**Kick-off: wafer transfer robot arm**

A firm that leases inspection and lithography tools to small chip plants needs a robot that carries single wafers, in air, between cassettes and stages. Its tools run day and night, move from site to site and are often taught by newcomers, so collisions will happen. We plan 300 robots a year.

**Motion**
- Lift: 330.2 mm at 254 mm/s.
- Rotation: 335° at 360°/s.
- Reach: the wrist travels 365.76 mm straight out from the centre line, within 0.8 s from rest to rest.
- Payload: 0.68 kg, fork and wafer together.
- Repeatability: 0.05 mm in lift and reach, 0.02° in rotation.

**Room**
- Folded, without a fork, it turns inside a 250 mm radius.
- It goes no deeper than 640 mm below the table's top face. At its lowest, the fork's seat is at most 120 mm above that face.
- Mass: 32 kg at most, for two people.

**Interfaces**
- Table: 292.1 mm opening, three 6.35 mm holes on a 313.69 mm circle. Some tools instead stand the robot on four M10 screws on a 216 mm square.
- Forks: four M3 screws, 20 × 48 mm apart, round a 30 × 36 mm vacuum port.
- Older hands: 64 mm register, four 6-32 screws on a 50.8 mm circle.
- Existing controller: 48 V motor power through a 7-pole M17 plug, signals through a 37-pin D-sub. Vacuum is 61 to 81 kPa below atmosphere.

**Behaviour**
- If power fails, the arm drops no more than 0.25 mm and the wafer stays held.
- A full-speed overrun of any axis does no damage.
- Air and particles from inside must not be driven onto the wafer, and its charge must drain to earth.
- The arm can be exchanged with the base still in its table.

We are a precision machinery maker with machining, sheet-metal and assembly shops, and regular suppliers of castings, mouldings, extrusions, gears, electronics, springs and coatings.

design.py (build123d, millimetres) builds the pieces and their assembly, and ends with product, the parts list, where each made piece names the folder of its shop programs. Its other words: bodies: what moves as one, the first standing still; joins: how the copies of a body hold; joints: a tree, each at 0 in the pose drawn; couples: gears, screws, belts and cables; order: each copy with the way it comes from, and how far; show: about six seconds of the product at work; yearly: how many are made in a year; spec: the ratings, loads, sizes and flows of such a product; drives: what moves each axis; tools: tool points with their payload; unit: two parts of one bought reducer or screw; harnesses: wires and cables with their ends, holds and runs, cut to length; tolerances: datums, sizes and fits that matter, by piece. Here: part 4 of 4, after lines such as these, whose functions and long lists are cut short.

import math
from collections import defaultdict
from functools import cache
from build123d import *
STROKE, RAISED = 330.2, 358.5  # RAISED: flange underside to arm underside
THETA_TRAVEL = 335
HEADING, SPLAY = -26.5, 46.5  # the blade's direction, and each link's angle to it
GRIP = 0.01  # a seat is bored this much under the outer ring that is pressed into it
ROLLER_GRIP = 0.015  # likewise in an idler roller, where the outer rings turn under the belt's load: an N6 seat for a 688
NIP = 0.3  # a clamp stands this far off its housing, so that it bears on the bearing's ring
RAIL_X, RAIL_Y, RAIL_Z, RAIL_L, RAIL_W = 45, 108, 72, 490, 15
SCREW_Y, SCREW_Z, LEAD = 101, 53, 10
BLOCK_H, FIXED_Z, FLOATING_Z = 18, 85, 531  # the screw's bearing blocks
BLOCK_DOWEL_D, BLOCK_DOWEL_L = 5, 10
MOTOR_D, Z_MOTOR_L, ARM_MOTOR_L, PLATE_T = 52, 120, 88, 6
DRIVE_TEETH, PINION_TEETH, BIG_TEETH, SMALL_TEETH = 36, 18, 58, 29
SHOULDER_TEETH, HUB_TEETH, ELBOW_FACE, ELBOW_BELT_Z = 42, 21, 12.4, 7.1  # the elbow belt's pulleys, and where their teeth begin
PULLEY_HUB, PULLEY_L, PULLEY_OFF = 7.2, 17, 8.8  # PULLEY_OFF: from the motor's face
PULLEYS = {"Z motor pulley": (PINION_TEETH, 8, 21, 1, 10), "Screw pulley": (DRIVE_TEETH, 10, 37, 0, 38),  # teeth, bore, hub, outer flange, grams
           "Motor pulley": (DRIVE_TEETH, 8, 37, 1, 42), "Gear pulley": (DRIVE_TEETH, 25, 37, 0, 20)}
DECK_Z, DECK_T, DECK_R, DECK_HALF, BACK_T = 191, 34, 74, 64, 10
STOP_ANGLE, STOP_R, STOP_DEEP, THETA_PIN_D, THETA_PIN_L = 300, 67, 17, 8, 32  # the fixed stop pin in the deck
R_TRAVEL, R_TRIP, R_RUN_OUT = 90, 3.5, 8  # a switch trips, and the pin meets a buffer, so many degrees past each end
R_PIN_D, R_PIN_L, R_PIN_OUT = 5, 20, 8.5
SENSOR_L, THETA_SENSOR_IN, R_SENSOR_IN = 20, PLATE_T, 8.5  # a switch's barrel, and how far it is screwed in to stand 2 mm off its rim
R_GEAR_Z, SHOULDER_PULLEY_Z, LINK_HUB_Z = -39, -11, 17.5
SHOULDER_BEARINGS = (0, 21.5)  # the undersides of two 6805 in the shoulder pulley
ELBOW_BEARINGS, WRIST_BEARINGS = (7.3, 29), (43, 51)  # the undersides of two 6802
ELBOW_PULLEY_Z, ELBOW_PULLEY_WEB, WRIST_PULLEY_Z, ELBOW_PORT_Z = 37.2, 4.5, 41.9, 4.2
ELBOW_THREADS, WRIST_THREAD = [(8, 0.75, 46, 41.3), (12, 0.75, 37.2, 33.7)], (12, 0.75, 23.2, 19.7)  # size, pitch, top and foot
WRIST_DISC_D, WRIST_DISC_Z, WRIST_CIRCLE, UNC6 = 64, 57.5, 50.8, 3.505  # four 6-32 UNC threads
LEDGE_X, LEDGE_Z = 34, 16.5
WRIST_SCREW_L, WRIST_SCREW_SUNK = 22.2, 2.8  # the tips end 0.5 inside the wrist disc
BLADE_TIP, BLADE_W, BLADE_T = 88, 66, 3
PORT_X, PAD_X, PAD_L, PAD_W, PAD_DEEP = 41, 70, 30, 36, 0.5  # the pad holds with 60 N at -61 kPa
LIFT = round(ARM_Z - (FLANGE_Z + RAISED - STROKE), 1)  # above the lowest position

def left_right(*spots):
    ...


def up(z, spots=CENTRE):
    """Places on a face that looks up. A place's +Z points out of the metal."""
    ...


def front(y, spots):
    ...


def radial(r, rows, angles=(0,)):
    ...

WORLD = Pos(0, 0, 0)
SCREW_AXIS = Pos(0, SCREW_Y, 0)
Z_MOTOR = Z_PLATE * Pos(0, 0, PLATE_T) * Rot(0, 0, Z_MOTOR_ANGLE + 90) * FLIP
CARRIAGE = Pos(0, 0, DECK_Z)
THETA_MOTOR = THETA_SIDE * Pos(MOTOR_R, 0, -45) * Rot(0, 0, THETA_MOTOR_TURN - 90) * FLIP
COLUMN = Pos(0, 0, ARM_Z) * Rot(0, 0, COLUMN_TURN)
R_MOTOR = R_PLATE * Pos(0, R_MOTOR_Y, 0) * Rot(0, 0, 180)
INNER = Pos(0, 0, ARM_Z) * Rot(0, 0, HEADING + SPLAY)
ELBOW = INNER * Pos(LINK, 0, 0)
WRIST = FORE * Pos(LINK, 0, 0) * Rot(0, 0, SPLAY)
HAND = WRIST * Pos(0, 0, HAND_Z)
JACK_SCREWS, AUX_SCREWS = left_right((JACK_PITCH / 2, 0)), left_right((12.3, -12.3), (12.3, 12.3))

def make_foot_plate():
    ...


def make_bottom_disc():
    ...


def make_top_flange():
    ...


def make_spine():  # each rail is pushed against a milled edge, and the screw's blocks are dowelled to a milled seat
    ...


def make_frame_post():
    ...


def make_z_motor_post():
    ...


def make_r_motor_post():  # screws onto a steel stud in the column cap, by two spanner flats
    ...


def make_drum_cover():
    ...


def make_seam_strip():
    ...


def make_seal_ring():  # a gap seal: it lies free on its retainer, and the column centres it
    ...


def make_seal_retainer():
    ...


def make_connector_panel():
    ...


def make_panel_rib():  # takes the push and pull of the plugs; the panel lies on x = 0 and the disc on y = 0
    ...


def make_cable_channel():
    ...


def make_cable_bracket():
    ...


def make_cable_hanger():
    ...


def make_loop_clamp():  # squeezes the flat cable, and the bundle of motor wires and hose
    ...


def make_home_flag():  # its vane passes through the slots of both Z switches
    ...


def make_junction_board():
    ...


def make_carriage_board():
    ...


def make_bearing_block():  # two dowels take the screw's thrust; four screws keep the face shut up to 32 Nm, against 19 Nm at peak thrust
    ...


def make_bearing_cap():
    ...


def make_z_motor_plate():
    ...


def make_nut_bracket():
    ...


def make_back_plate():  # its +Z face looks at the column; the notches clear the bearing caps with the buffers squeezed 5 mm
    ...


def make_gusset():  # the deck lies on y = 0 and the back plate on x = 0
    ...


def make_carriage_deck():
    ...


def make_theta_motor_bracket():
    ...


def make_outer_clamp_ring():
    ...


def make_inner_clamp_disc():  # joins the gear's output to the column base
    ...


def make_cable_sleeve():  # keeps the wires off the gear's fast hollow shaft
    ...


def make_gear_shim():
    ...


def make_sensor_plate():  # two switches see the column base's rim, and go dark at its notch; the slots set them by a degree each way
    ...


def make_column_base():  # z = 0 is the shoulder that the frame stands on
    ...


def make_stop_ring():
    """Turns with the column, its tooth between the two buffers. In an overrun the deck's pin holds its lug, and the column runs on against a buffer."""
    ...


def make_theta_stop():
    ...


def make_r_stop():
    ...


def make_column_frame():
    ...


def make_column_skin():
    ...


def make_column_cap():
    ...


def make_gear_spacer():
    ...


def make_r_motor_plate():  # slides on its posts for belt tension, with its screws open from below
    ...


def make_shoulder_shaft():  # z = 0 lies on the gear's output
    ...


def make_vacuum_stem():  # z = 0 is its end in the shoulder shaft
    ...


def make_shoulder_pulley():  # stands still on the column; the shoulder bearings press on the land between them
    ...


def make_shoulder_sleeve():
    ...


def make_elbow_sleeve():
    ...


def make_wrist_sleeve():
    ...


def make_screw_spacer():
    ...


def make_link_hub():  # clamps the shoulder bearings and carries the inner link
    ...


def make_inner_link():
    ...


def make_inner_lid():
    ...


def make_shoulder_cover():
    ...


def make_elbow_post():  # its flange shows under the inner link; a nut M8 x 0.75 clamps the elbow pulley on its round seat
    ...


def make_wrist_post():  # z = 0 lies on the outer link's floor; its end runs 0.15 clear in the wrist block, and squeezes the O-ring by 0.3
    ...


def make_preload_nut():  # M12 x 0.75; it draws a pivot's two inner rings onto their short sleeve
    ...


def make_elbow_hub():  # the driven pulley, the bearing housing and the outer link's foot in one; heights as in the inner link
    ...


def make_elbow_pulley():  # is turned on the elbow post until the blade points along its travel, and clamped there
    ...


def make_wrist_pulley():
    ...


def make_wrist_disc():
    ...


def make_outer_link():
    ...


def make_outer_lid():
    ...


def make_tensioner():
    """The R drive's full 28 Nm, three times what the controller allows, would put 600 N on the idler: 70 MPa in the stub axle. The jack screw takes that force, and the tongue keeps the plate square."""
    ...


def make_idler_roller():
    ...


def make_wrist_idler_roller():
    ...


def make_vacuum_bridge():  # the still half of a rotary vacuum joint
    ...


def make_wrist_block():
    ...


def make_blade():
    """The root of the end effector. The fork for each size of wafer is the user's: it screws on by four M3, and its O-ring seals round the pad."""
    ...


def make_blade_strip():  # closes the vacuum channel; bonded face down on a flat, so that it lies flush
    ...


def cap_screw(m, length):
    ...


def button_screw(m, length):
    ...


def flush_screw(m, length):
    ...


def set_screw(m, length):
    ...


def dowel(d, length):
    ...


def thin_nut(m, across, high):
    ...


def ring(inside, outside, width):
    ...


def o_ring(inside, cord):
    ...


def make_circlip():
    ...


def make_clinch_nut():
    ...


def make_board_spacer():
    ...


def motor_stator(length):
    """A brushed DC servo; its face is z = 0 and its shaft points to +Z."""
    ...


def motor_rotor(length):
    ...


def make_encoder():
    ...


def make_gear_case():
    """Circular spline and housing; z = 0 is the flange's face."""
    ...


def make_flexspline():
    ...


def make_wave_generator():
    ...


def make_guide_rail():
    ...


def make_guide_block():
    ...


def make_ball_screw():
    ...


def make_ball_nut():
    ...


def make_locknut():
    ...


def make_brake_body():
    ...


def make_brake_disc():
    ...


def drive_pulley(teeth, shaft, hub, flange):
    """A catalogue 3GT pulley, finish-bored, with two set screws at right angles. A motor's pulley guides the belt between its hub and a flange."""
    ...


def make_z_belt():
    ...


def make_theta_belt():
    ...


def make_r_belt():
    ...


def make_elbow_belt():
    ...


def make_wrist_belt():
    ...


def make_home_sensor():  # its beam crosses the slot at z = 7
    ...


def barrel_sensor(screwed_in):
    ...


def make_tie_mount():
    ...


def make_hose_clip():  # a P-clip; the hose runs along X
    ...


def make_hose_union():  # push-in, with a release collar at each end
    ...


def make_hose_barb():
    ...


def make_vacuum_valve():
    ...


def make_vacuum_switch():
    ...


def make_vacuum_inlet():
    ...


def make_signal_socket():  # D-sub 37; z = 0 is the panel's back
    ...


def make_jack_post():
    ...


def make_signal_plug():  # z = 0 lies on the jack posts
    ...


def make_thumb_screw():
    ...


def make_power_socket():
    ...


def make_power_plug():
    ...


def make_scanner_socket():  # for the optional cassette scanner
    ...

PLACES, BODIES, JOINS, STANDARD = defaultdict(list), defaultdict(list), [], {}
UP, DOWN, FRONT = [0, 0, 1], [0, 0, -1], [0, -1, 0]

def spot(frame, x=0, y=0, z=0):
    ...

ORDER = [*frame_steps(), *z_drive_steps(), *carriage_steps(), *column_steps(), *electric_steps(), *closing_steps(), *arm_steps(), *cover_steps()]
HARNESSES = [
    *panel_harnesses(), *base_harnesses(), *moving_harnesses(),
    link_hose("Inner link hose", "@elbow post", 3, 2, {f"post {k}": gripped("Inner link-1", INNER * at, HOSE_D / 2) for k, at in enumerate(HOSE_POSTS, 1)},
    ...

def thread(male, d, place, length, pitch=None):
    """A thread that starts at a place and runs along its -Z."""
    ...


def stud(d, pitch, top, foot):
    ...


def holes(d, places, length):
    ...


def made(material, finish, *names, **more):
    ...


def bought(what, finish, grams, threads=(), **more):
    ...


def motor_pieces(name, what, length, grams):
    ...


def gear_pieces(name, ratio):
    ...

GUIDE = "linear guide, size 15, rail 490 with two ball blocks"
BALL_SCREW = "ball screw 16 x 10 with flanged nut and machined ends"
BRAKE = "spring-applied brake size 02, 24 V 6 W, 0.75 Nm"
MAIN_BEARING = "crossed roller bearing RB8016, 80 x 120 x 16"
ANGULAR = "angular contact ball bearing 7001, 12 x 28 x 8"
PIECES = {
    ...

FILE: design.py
    **made("aluminium 6061-T6", "aluminium", "Bottom disc", "Top flange", "Z motor post", "Bearing block", "Bearing cap", "Z motor plate",
           "Panel rib", "Sensor plate", "Column cap", "R motor post", "Nut bracket", "Back plate", "Gusset", "Carriage deck",
           "Theta motor bracket", "Outer clamp ring", "Inner clamp disc", "Column base", "Column frame", "Gear spacer", "R motor plate",
           "Shoulder pulley", "Shoulder sleeve", "Elbow sleeve", "Wrist sleeve", "Screw spacer", "Idler roller", "Wrist idler roller", "Stop ring",
           "Link hub", "Inner lid", "Shoulder cover", "Elbow hub", "Elbow pulley",
           "Wrist pulley", "Wrist disc", "Outer lid", "Tensioner", "Vacuum bridge"),
    **made("stainless steel 303", "stainless steel", "Frame post", "Shoulder shaft", "Vacuum stem"),
    **made("stainless steel 303", "stainless steel", "Elbow post", threads=[stud(*t) for t in ELBOW_THREADS]),
    **made("stainless steel 303", "stainless steel", "Wrist post", threads=[stud(*WRIST_THREAD)]),
    **made("stainless steel 304", "stainless steel", "Connector panel", "Gear shim"),
    **made("brass C360", "brass", "Preload nut", threads=[thread(False, 12, Pos(0, 0, 3), 3, 0.75)]),
    **made("acetal (POM)", "white plastic", "Cable sleeve", "Loop clamp"),
    **made("rubber", "black rubber", "Theta stop", "R stop"),
    **made("PTFE", "black plastic", "Seal ring"),
    **made("FR4", "green plastic", "Junction board", "Carriage board"),
    **STANDARD,
    "Cap screw M3x12": {"bought": "ISO4762 M3x12", "finish": "blackened steel"},  # class 12.9 at 2 Nm: six hold 65 Nm on a gear's output
    **{f"Bearing {size} {side} ring": {"bought": f"BEARING {size}"} for size in (688, 6001, 6802, 6805) for side in ("inner", "outer")},
    "Bearing 7001 inner ring": bought(ANGULAR, "steel", 7), "Bearing 7001 outer ring": bought(ANGULAR, "steel", 14),
    "Main bearing inner ring": bought(MAIN_BEARING, "steel", 300), "Main bearing outer ring": bought(MAIN_BEARING, "steel", 400),
    "Block dowel": {"bought": f"ISO2338 {BLOCK_DOWEL_D}x{BLOCK_DOWEL_L}"}, "Dowel": {"bought": "ISO2338 4x10"},
    "Nut M3": {"bought": "ISO4032 M3"}, "Washer M4": {"bought": "ISO7089 M4"},
    **{f"O-ring {size}": {"bought": f"ORING {size}", "material": "rubber FKM"} for size in ("4x1", "6x1.5")},
    "Clinch nut": {"bought": "CLINCH M3"}, "Board standoff": {"bought": "STANDOFF M3x8"}, "Cover standoff": {"bought": "STANDOFF M3x10"},
    "Power socket nut": {"bought": "ISO4035 M16x1"}, "Inlet nut": {"bought": "ISO4035 M6"}, "Pulley nut": {"bought": "ISO4035 M8x0.75"},
    "Toothed washer": bought("toothed lock washer DIN 6798 A 4.3", "stainless steel", 0.2),
    "Theta stop pin": bought("hardened dowel pin ISO 8734 8 x 32", "steel", 12.6),
    "Stop pin": bought(f"hardened dowel pin ISO 8734 {R_PIN_D} x {R_PIN_L}", "steel", 3.1),
    "Circlip": bought("circlip DIN 471 90 x 3", "blackened steel", 42),
    **{name: bought(f"timing pulley 3GT, {teeth} teeth, for a 9 mm belt, bore {shaft}" + ", two flanges" * bool(flange), "aluminium", grams,
                    holes(4, radial(hub / 2, [PULLEY_HUB / 2], (0, 90)), (hub - shaft) / 2))
       for name, (teeth, shaft, hub, flange, grams) in PULLEYS.items()},
    "Wrist screw": bought("button head socket screw 6-32 UNC x 7/8", "stainless steel", 2, [thread(True, UNC6, WORLD, WRIST_SCREW_L)]),
    "Board spacer": bought("hexagon spacer M3 x 8, male and female", "brass", 2, [thread(True, 3, WORLD, 6), thread(False, 3, Pos(0, 0, 8), 6)]),
    **motor_pieces("Z motor", "DC servo motor 48 V 150 W, 0.4 Nm", Z_MOTOR_L, (760, 340)),
    **motor_pieces("Arm motor", "DC servo motor 48 V 95 W, 0.25 Nm", ARM_MOTOR_L, (535, 230)),
    "Encoder": bought("optical encoder 5 V, 1000 lines with index, RS-422 line driver", "black plastic", 20),
    **gear_pieces("Theta", 50), **gear_pieces("R", 80),
    "Guide rail": bought(GUIDE, "steel", 590),
    "Guide block": bought(GUIDE, "steel", 150, holes(4, front(DECK_R + BACK_T - RAIL_Y, left_right((13, -13), (13, 13))), 6)),
    "Ball screw": bought(BALL_SCREW, "steel", 680, [thread(True, 12, Pos(0, 0, FIXED_Z + 2 + NIP - SCREW_Z), 11, 1)]),
    "Ball nut": bought(BALL_SCREW, "steel", 190),
    "Locknut": bought("bearing locknut M12 x 1", "blackened steel", 12, [thread(False, 12, Pos(0, 0, 9), 9, 1)]),
    "Buffer": bought("urethane buffer ring 26 x 18 x 10, self-adhesive", "black rubber", 4, material="rubber"),
    "Brake body": bought(BRAKE, "zinc steel", 270), "Brake disc": bought(BRAKE, "steel", 30),
    **{f"{name} belt": bought(f"timing belt {size}, corded urethane", "black rubber", grams, material="rubber")
       for name, size, grams in (("Z", "393-3GT-9", 9), ("Theta", "315-3GT-9", 7), ("R", "192-3GT-9", 4), ("Elbow", "535-5GT-12", 25), ("Wrist", "507-3GT-6", 7))},
    "Home sensor": bought("slotted optical switch 5 V, with lead", "black plastic", 4),
    **{f"{axis} sensor": bought("reflective optical switch 5 V, 1 to 4 mm, M5 barrel with lock nut and lead", "stainless steel", 5, [thread(True, 5, WORLD, length)])
       for axis, length in (("R", R_SENSOR_IN), ("Theta", THETA_SENSOR_IN))},
    "Tie mount": bought("self-adhesive cable tie mount 12.5 x 12.5", "white plastic", 0.4, material="nylon"),
    "Hose clip": bought("P-clip for 3.2 mm hose", "white plastic", 0.2, material="nylon"),
    "Hose union": bought("push-in union for 3.2 mm hose, for vacuum, with fixing eye", "grey plastic", 2),
    "Hose barb": bought("barb fitting M3 for 3.2 x 2 hose, with gasket", "brass", 0.5, [thread(True, 3, WORLD, 3)]),
    "Vacuum valve": bought("3/2 solenoid valve for vacuum, normally open, with check valve, 24 V 1 W", "grey plastic", 30),
    "Vacuum switch": bought("in-line vacuum switch 24 V, 0 to -101 kPa", "grey plastic", 15),
    "Vacuum inlet": bought("bulkhead push-in fitting M6 for 4 mm hose", "black plastic", 8, [thread(True, 6, WORLD, 7)]),
    "Signal socket": bought("D-sub 37 panel socket", "zinc steel", 16, holes(3, up(0, JACK_SCREWS), 5)),
    "Jack post": bought("D-sub jack post M3", "stainless steel", 1, [thread(True, 3, WORLD, 6), thread(False, 3, Pos(0, 0, 5), 4)]),
    "Signal plug": bought("D-sub 37 cable plug with hood", "#b9bab6 plastic", 45),
    "Thumb screw": bought("D-sub thumb screw M3", "chrome", 6, [thread(True, 3, Pos(0, 0, -9), 3)]),
    "Power socket": bought("M17 panel socket, 7 poles, 14 A", "chrome", 25, [thread(True, 16, WORLD, 14, 1), thread(True, 17, Pos(0, 0, 12), 9.5, 1)]),
    "Power plug": bought("M17 cable plug, 7 poles, 14 A", "chrome", 45, [thread(False, 17, Pos(0, 0, 12), 8, 1)]),
    "Scanner socket": bought("circular plastic socket, size 13, square flange, 4 female poles", "black plastic", 9),
}

if __name__ == "__main__":
    assembly = Compound(children=[
        PLACES["Bottom disc"][0] * make_bottom_disc(),  # Bottom disc-1
        PLACES["Vacuum valve"][0] * make_vacuum_valve(),  # Vacuum valve-1
        PLACES["Vacuum switch"][0] * make_vacuum_switch(),  # Vacuum switch-1
        *[at * button_screw(3, 10) for at in PLACES["Button screw M3x10"]],  # Button screw M3x10
        *[at * make_tie_mount() for at in PLACES["Tie mount"]],  # Tie mount
        PLACES["Spine"][0] * make_spine(),  # Spine-1
        *[at * cap_screw(5, 20) for at in PLACES["Cap screw M5x20"]],  # Cap screw M5x20
        *[at * make_guide_rail() for at in PLACES["Guide rail"]],  # Guide rail
        *[at * make_guide_block() for at in PLACES["Guide block"]],  # Guide block
        *[at * cap_screw(4, 14) for at in PLACES["Cap screw M4x14"]],  # Cap screw M4x14
        PLACES["Ball screw"][0] * make_ball_screw(),  # Ball screw-1
        PLACES["Ball nut"][0] * make_ball_nut(),  # Ball nut-1
        PLACES["Nut bracket"][0] * make_nut_bracket(),  # Nut bracket-1
        *[at * ring(12, 17.1, 8) for at in PLACES["Bearing 7001 inner ring"]],  # Bearing 7001 inner ring
        *[at * ring(17.2, 28, 8) for at in PLACES["Bearing 7001 outer ring"]],  # Bearing 7001 outer ring
        *[at * ring(18, 26, 10) for at in PLACES["Buffer"]],  # Buffer
        *[at * make_bearing_cap() for at in PLACES["Bearing cap"]],  # Bearing cap
        *[at * make_bearing_block() for at in PLACES["Bearing block"]],  # Bearing block
        *[at * dowel(BLOCK_DOWEL_D, BLOCK_DOWEL_L) for at in PLACES["Block dowel"]],  # Block dowel
        *[at * flush_screw(3, 10) for at in PLACES["Flush screw M3x10"]],  # Flush screw M3x10
        PLACES["Locknut"][0] * make_locknut(),  # Locknut-1
        PLACES["Screw pulley"][0] * drive_pulley(*PULLEYS["Screw pulley"][:4]),  # Screw pulley-1
        *[at * set_screw(4, 6) for at in PLACES["Set screw M4x6"]],  # Set screw M4x6
        PLACES["Bearing 6001 inner ring"][0] * ring(12, 17.1, 8),  # Bearing 6001 inner ring-1
        PLACES["Bearing 6001 outer ring"][0] * ring(17.2, 28, 8),  # Bearing 6001 outer ring-1
        PLACES["Screw spacer"][0] * make_screw_spacer(),  # Screw spacer-1
        *[at * cap_screw(4, 12) for at in PLACES["Cap screw M4x12"]],  # Cap screw M4x12
        PLACES["Brake body"][0] * make_brake_body(),  # Brake body-1
        PLACES["Brake disc"][0] * make_brake_disc(),  # Brake disc-1
        *[at * cap_screw(3, 30) for at in PLACES["Cap screw M3x30"]],  # Cap screw M3x30
        PLACES["Z motor plate"][0] * make_z_motor_plate(),  # Z motor plate-1
        *[at * make_z_motor_post() for at in PLACES["Z motor post"]],  # Z motor post
        PLACES["Z motor stator"][0] * motor_stator(Z_MOTOR_L),  # Z motor stator-1
        PLACES["Z motor rotor"][0] * motor_rotor(Z_MOTOR_L),  # Z motor rotor-1
        *[at * button_screw(3, 12) for at in PLACES["Button screw M3x12"]],  # Button screw M3x12
        *[at * make_encoder() for at in PLACES["Encoder"]],  # Encoder
        *[at * cap_screw(2.5, 16) for at in PLACES["Cap screw M2.5x16"]],  # Cap screw M2.5x16
        PLACES["Z motor pulley"][0] * drive_pulley(*PULLEYS["Z motor pulley"][:4]),  # Z motor pulley-1
        *[at * cap_screw(4, 16) for at in PLACES["Cap screw M4x16"]],  # Cap screw M4x16
        PLACES["Z belt"][0] * make_z_belt(),  # Z belt-1
        PLACES["Carriage deck"][0] * make_carriage_deck(),  # Carriage deck-1
        PLACES["Back plate"][0] * make_back_plate(),  # Back plate-1
        *[at * make_gusset() for at in PLACES["Gusset"]],  # Gusset
        *[at * flush_screw(4, 16) for at in PLACES["Flush screw M4x16"]],  # Flush screw M4x16
        *[at * cap_screw(4, 10) for at in PLACES["Cap screw M4x10"]],  # Cap screw M4x10
        PLACES["Theta gear case"][0] * make_gear_case(),  # Theta gear case-1
        PLACES["Theta flexspline"][0] * make_flexspline(),  # Theta flexspline-1
        PLACES["Theta wave generator"][0] * make_wave_generator(),  # Theta wave generator-1
        *[at * cap_screw(3, 16) for at in PLACES["Cap screw M3x16"]],  # Cap screw M3x16
        *[at * drive_pulley(*PULLEYS["Gear pulley"][:4]) for at in PLACES["Gear pulley"]],  # Gear pulley
        PLACES["Theta motor bracket"][0] * make_theta_motor_bracket(),  # Theta motor bracket-1
        *[at * motor_stator(ARM_MOTOR_L) for at in PLACES["Arm motor stator"]],  # Arm motor stator
        *[at * motor_rotor(ARM_MOTOR_L) for at in PLACES["Arm motor rotor"]],  # Arm motor rotor
        *[at * drive_pulley(*PULLEYS["Motor pulley"][:4]) for at in PLACES["Motor pulley"]],  # Motor pulley
        *[at * cap_screw(5, 25) for at in PLACES["Cap screw M5x25"]],  # Cap screw M5x25
        PLACES["Theta belt"][0] * make_theta_belt(),  # Theta belt-1
        PLACES["Inner clamp disc"][0] * make_inner_clamp_disc(),  # Inner clamp disc-1
        *[at * cap_screw(3, 12) for at in PLACES["Cap screw M3x12"]],  # Cap screw M3x12
        PLACES["Cable sleeve"][0] * make_cable_sleeve(),  # Cable sleeve-1
        PLACES["Main bearing inner ring"][0] * ring(80, 98, 16),  # Main bearing inner ring-1
        PLACES["Main bearing outer ring"][0] * ring(98.1, 120, 16),  # Main bearing outer ring-1
        PLACES["Outer clamp ring"][0] * make_outer_clamp_ring(),  # Outer clamp ring-1
        *[at * flush_screw(4, 12) for at in PLACES["Flush screw M4x12"]],  # Flush screw M4x12
        *[at * make_theta_stop() for at in PLACES["Theta stop"]],  # Theta stop
        PLACES["Stop ring"][0] * make_stop_ring(),  # Stop ring-1
        PLACES["Circlip"][0] * make_circlip(),  # Circlip-1
        *[at * make_r_stop() for at in PLACES["R stop"]],  # R stop
        *[at * make_home_sensor() for at in PLACES["Home sensor"]],  # Home sensor
        *[at * button_screw(3, 8) for at in PLACES["Button screw M3x8"]],  # Button screw M3x8
        *[at * dowel(THETA_PIN_D, THETA_PIN_L) for at in PLACES["Theta stop pin"]],  # Theta stop pin
        *[at * make_gear_shim() for at in PLACES["Gear shim"]],  # Gear shim
        PLACES["Sensor plate"][0] * make_sensor_plate(),  # Sensor plate-1
        *[at * barrel_sensor(THETA_SENSOR_IN) for at in PLACES["Theta sensor"]],  # Theta sensor
        PLACES["Column base"][0] * make_column_base(),  # Column base-1
        *[at * dowel(R_PIN_D, R_PIN_L) for at in PLACES["Stop pin"]],  # Stop pin
        PLACES["Home flag"][0] * make_home_flag(),  # Home flag-1
        *[at * button_screw(3, 6) for at in PLACES["Button screw M3x6"]],  # Button screw M3x6
        PLACES["Column frame"][0] * make_column_frame(),  # Column frame-1
        *[at * flush_screw(4, 10) for at in PLACES["Flush screw M4x10"]],  # Flush screw M4x10
        *[at * cap_screw(4, 30) for at in PLACES["Cap screw M4x30"]],  # Cap screw M4x30
        PLACES["Shoulder shaft"][0] * make_shoulder_shaft(),  # Shoulder shaft-1
        PLACES["Vacuum stem"][0] * make_vacuum_stem(),  # Vacuum stem-1
        *[at * dowel(4, 10) for at in PLACES["Dowel"]],  # Dowel
        *[at * o_ring(4, 1) for at in PLACES["O-ring 4x1"]],  # O-ring 4x1
        PLACES["R gear case"][0] * make_gear_case(),  # R gear case-1
        PLACES["R flexspline"][0] * make_flexspline(),  # R flexspline-1
        PLACES["R wave generator"][0] * make_wave_generator(),  # R wave generator-1
        PLACES["R motor plate"][0] * make_r_motor_plate(),  # R motor plate-1
        PLACES["Cable hanger"][0] * make_cable_hanger(),  # Cable hanger-1
        PLACES["Shoulder pulley"][0] * make_shoulder_pulley(),  # Shoulder pulley-1
        *[at * ring(25, 28.8, 7) for at in PLACES["Bearing 6805 inner ring"]],  # Bearing 6805 inner ring
        *[at * ring(28.9, 37, 7) for at in PLACES["Bearing 6805 outer ring"]],  # Bearing 6805 outer ring
        PLACES["Shoulder sleeve"][0] * make_shoulder_sleeve(),  # Shoulder sleeve-1
        PLACES["Column cap"][0] * make_column_cap(),  # Column cap-1
        PLACES["Gear spacer"][0] * make_gear_spacer(),  # Gear spacer-1
        *[at * cap_screw(3, 40) for at in PLACES["Cap screw M3x40"]],  # Cap screw M3x40
        *[at * barrel_sensor(R_SENSOR_IN) for at in PLACES["R sensor"]],  # R sensor
        *[at * make_r_motor_post() for at in PLACES["R motor post"]],  # R motor post
        PLACES["R belt"][0] * make_r_belt(),  # R belt-1
        *[at * make_vacuum_bridge() for at in PLACES["Vacuum bridge"]],  # Vacuum bridge
        *[at * cap_screw(2.5, 8) for at in PLACES["Cap screw M2.5x8"]],  # Cap screw M2.5x8
        *[at * make_hose_barb() for at in PLACES["Hose barb"]],  # Hose barb
        PLACES["Cable bracket"][0] * make_cable_bracket(),  # Cable bracket-1
        PLACES["Hose union"][0] * make_hose_union(),  # Hose union-1
        *[at * make_clinch_nut() for at in PLACES["Clinch nut"]],  # Clinch nut
        *[at * ring(3, 4.2, 8) for at in PLACES["Board standoff"]],  # Board standoff
        *[at * button_screw(3, 5) for at in PLACES["Button screw M3x5"]],  # Button screw M3x5
        PLACES["Carriage board"][0] * make_carriage_board(),  # Carriage board-1
        PLACES["Cable channel"][0] * make_cable_channel(),  # Cable channel-1
        *[at * ring(3, 4.2, 10) for at in PLACES["Cover standoff"]],  # Cover standoff
        *[at * make_board_spacer() for at in PLACES["Board spacer"]],  # Board spacer
        PLACES["Junction board"][0] * make_junction_board(),  # Junction board-1
        *[at * ring(4.3, 8, 0.5) for at in PLACES["Toothed washer"]],  # Toothed washer
        PLACES["Panel rib"][0] * make_panel_rib(),  # Panel rib-1
        PLACES["Connector panel"][0] * make_connector_panel(),  # Connector panel-1
        PLACES["Signal socket"][0] * make_signal_socket(),  # Signal socket-1
        *[at * make_jack_post() for at in PLACES["Jack post"]],  # Jack post
        PLACES["Power socket"][0] * make_power_socket(),  # Power socket-1
        PLACES["Scanner socket"][0] * make_scanner_socket(),  # Scanner socket-1
        PLACES["Vacuum inlet"][0] * make_vacuum_inlet(),  # Vacuum inlet-1
        PLACES["Power socket nut"][0] * thin_nut(16, 24, 8),  # Power socket nut-1
        PLACES["Inlet nut"][0] * thin_nut(6, 10, 3.2),  # Inlet nut-1
        *[at * thin_nut(3, 5.5, 2.4) for at in PLACES["Nut M3"]],  # Nut M3
        *[at * make_loop_clamp() for at in PLACES["Loop clamp"]],  # Loop clamp
        *[at * make_column_skin() for at in PLACES["Column skin"]],  # Column skin
        *[at * flush_screw(2, 6) for at in PLACES["Flush screw M2x6"]],  # Flush screw M2x6
        *[at * make_frame_post() for at in PLACES["Frame post"]],  # Frame post
        *[at * cap_screw(6, 20) for at in PLACES["Cap screw M6x20"]],  # Cap screw M6x20
        PLACES["Top flange"][0] * make_top_flange(),  # Top flange-1
        PLACES["Seal ring"][0] * make_seal_ring(),  # Seal ring-1
        PLACES["Seal retainer"][0] * make_seal_retainer(),  # Seal retainer-1
        *[at * cap_screw(5, 30) for at in PLACES["Cap screw M5x30"]],  # Cap screw M5x30
        *[at * cap_screw(6, 30) for at in PLACES["Cap screw M6x30"]],  # Cap screw M6x30
        PLACES["Elbow post"][0] * make_elbow_post(),  # Elbow post-1
        *[at * set_screw(5, 5) for at in PLACES["Set screw M5x5"]],  # Set screw M5x5
        PLACES["Inner link"][0] * make_inner_link(),  # Inner link-1
        PLACES["Link hub"][0] * make_link_hub(),  # Link hub-1
        *[at * flush_screw(3, 8) for at in PLACES["Flush screw M3x8"]],  # Flush screw M3x8
        *[at * make_tensioner() for at in PLACES["Tensioner"]],  # Tensioner
        *[at * ring(8, 10.6, 5) for at in PLACES["Bearing 688 inner ring"]],  # Bearing 688 inner ring
        *[at * ring(10.7, 16, 5) for at in PLACES["Bearing 688 outer ring"]],  # Bearing 688 outer ring
        *[at * ring(4.3, 9, 0.8) for at in PLACES["Washer M4"]],  # Washer M4
        PLACES["Idler roller"][0] * make_idler_roller(),  # Idler roller-1
        PLACES["Wrist idler roller"][0] * make_wrist_idler_roller(),  # Wrist idler roller-1
        *[at * make_hose_clip() for at in PLACES["Hose clip"]],  # Hose clip
        PLACES["Elbow belt"][0] * make_elbow_belt(),  # Elbow belt-1
        PLACES["Elbow hub"][0] * make_elbow_hub(),  # Elbow hub-1
        *[at * ring(15, 17.9, 5) for at in PLACES["Bearing 6802 inner ring"]],  # Bearing 6802 inner ring
        *[at * ring(18.0, 24, 5) for at in PLACES["Bearing 6802 outer ring"]],  # Bearing 6802 outer ring
        PLACES["Elbow sleeve"][0] * make_elbow_sleeve(),  # Elbow sleeve-1
        PLACES["Wrist sleeve"][0] * make_wrist_sleeve(),  # Wrist sleeve-1
        *[at * make_preload_nut() for at in PLACES["Preload nut"]],  # Preload nut
        *[at * o_ring(6, 1.5) for at in PLACES["O-ring 6x1.5"]],  # O-ring 6x1.5
        PLACES["Inner lid"][0] * make_inner_lid(),  # Inner lid-1
        *[at * flush_screw(2.5, 8) for at in PLACES["Flush screw M2.5x8"]],  # Flush screw M2.5x8
        PLACES["Shoulder cover"][0] * make_shoulder_cover(),  # Shoulder cover-1
        PLACES["Outer link"][0] * make_outer_link(),  # Outer link-1
        PLACES["Wrist post"][0] * make_wrist_post(),  # Wrist post-1
        PLACES["Elbow pulley"][0] * make_elbow_pulley(),  # Elbow pulley-1
        PLACES["Pulley nut"][0] * thin_nut(8, 13, 4),  # Pulley nut-1
        PLACES["Wrist belt"][0] * make_wrist_belt(),  # Wrist belt-1
        PLACES["Wrist pulley"][0] * make_wrist_pulley(),  # Wrist pulley-1
        PLACES["Outer lid"][0] * make_outer_lid(),  # Outer lid-1
        PLACES["Wrist disc"][0] * make_wrist_disc(),  # Wrist disc-1

        PLACES["Wrist block"][0] * make_wrist_block(),  # Wrist block-1
        *[at * button_screw(UNC6, WRIST_SCREW_L) for at in PLACES["Wrist screw"]],  # Wrist screw
        PLACES["Flush screw M8x12"][0] * flush_screw(8, 12),  # Flush screw M8x12-1
        PLACES["Blade"][0] * make_blade(),  # Blade-1
        PLACES["Blade strip"][0] * make_blade_strip(),  # Blade strip-1
        PLACES["Drum cover"][0] * make_drum_cover(),  # Drum cover-1
        *[at * button_screw(3, 6) for at in PLACES["Cover screw M3x6"]],  # Cover screw M3x6
        *[at * cap_screw(3, 6) for at in PLACES["Cap screw M3x6"]],  # Cap screw M3x6
        PLACES["Seam strip"][0] * make_seam_strip(),  # Seam strip-1
        *[at * button_screw(3, 8) for at in PLACES["Cover screw M3x8"]],  # Cover screw M3x8
        PLACES["Foot plate"][0] * make_foot_plate(),  # Foot plate-1
        *[at * cap_screw(6, 16) for at in PLACES["Cap screw M6x16"]],  # Cap screw M6x16
        PLACES["Signal plug"][0] * make_signal_plug(),  # Signal plug-1
        *[at * make_thumb_screw() for at in PLACES["Thumb screw"]],  # Thumb screw
        PLACES["Power plug"][0] * make_power_plug(),  # Power plug-1
        *[at * button_screw(4, 8) for at in PLACES["Button screw M4x8"]],  # Button screw M4x8
        *[at * set_screw(4, 16) for at in PLACES["Set screw M4x16"]],  # Set screw M4x16
        *[at * cap_screw(5, 16) for at in PLACES["Cap screw M5x16"]],  # Cap screw M5x16
    ])


def hinge(name, on, moves, frame, swing=None):
    return {"name": name, "type": "hinge", "on": on, "moves": moves, "at": spot(frame), "axis": UP, **({"range": swing} if swing else {})}


def passage(a, b):
    """Vacuum through a joint, from just inside one mouth to just inside the other."""
    return {"of": "air", "bar": -0.8, "in": spot(a, z=-1), "out": spot(b, z=-1), "bore": 1.2}


def bearing_fit(d, band, heights):
    """The band of a journal or of bearing seats of this diameter, at these heights on the piece's axis."""
    return {"features": [{"at": [0, 0, z], "d": d, "size": band, "ra": 0.8} for z in heights]}


TOLERANCES = {  # the arm's pivots: h6 journals, on which the inner rings slide as they are preloaded, and M6 seats for the outer rings
    "Shoulder shaft": bearing_fit(25, "h6", [25]),
    "Elbow post": bearing_fit(15, "h6", [20]),
    "Wrist post": bearing_fit(15, "h6", [12]),
    "Shoulder pulley": bearing_fit(37 - GRIP, "JS6", [z + 2 for z in SHOULDER_BEARINGS]),
    "Elbow hub": bearing_fit(24 - GRIP, "JS6", [z + 2 for z in ELBOW_BEARINGS]),
    "Wrist pulley": bearing_fit(24 - GRIP, "JS6", [z + 2 - WRIST_PULLEY_Z for z in WRIST_BEARINGS]),
    **{name: bearing_fit(16 - ROLLER_GRIP, "JS6", [5]) for name in ("Idler roller", "Wrist idler roller")},
}
BARBS = PLACES["Hose barb"]
FOLDED = R_TRAVEL - SPLAY
product = {
    "name": "Wafer transfer robot",
    "yearly": 300,
    "pieces": PIECES,
    "bodies": dict(BODIES),
    "joins": JOINS,
    "joints": [  # the ranges are the controller's; urethane buffers begin 2 mm beyond Z, 4.8 degrees beyond theta and 8 degrees beyond the shoulder
        {"name": "z", "type": "slide", "on": "base", "moves": "carriage", "at": spot(CARRIAGE), "axis": UP, "range": [-LIFT, STROKE - LIFT]},
        hinge("theta", "carriage", "column", CARRIAGE, [-THETA_TRAVEL / 2, THETA_TRAVEL / 2]),
        hinge("shoulder", "column", "inner link", INNER, [-SPLAY, FOLDED]),
        hinge("elbow", "inner link", "outer link", ELBOW * Pos(0, 0, 21), [-2 * FOLDED, 2 * SPLAY]),
        hinge("wrist", "outer link", "hand", WRIST * Pos(0, 0, 49), [-SPLAY, FOLDED]),
        hinge("z screw", "base", "z screw", SCREW_AXIS * Pos(0, 0, FIXED_Z)),
        hinge("z motor", "base", "z rotor", Z_MOTOR),
        hinge("theta input", "carriage", "theta input", CARRIAGE * Pos(0, 0, -DECK_T)),
        hinge("theta motor", "carriage", "theta rotor", THETA_MOTOR),
        hinge("r input", "column", "r input", COLUMN * Pos(0, 0, R_GEAR_Z)),
        hinge("r motor", "column", "r rotor", R_MOTOR),
    ],
    "couples": [
        {"follows": "z screw", "drive": "z", "ratio": -360 / LEAD, "between": ["Ball screw-1", "Ball nut-1"], "unit": True},
        {"follows": "z motor", "drive": "z screw", "ratio": DRIVE_TEETH / PINION_TEETH, "between": ["Z motor pulley-1", "Screw pulley-1"], "belt": "Z belt-1"},
        {"follows": "theta input", "drive": "theta", "ratio": -50, "between": ["Theta wave generator-1", "Theta flexspline-1"], "unit": True},
        {"follows": "theta motor", "drive": "theta input", "between": ["Motor pulley-1", "Gear pulley-1"], "belt": "Theta belt-1"},
        {"follows": "r input", "drive": "shoulder", "ratio": -80, "between": ["R wave generator-1", "R flexspline-1"], "unit": True},
        {"follows": "r motor", "drive": "r input", "between": ["Motor pulley-2", "Gear pulley-2"], "belt": "R belt-1"},
        # Each link carries its belt round a pulley that stands still, so the next joint turns the other way and the blade runs straight
        {"follows": "elbow", "drive": "shoulder", "ratio": -SHOULDER_TEETH / HUB_TEETH, "between": ["Elbow hub-1", "Shoulder pulley-1"], "belt": "Elbow belt-1"},
        {"follows": "wrist", "drive": "elbow", "ratio": -SMALL_TEETH / BIG_TEETH, "between": ["Wrist pulley-1", "Elbow pulley-1"], "belt": "Wrist belt-1"},
    ],
    "drives": [  # motor torque x gearing x efficiency: 0.85 for the screw; 0.9 for a strain-wave gear, after its 0.08 Nm of drag
        {"joint": "z", "by": ["Z motor stator-1", "Z motor rotor-1"], "rated": 400, "peak": 900, "speed": 254, "brake": True},
        {"joint": "theta", "by": ["Arm motor stator-1", "Arm motor rotor-1"], "rated": 7.5, "peak": 20, "speed": 360},
        {"joint": "shoulder", "by": ["Arm motor stator-2", "Arm motor rotor-2"], "rated": 9, "peak": 9, "speed": 190},  # the controller's limit: 269 N in the elbow belt
    ],
    "tools": [{"on": "Blade-1", "at": spot(HAND, PAD_X, 0, LEDGE_Z + BLADE_T), "payload_kg": 0.68}],  # fork and wafer
    "harnesses": HARNESSES,
    "order": ORDER,
    "tolerances": TOLERANCES,
    "spec": {"grams": 27200, "volts": 48,
             "flows": [passage(BARBS[0], BARBS[2]), passage(BARBS[1], BARBS[4]), passage(BARBS[3], HAND * Pos(PAD_X, 0, LEDGE_Z + BLADE_T))]},
    "show": [
        {"move": {"shoulder": -38}, "seconds": 0.7},
        {"move": {"z": 8}, "seconds": 0.3},
        {"move": {"shoulder": FOLDED}, "seconds": 0.9},
        {"move": {"z": 305, "theta": -140}, "seconds": 1.5},
        {"move": {"shoulder": -38}, "seconds": 0.9},
        {"move": {"z": 297}, "seconds": 0.3},
        {"move": {"shoulder": FOLDED}, "seconds": 0.9},
        {"move": {"z": 0, "theta": 0}, "seconds": 1.5},
        {"move": {"shoulder": 0}, "seconds": 0.5},
    ],
}
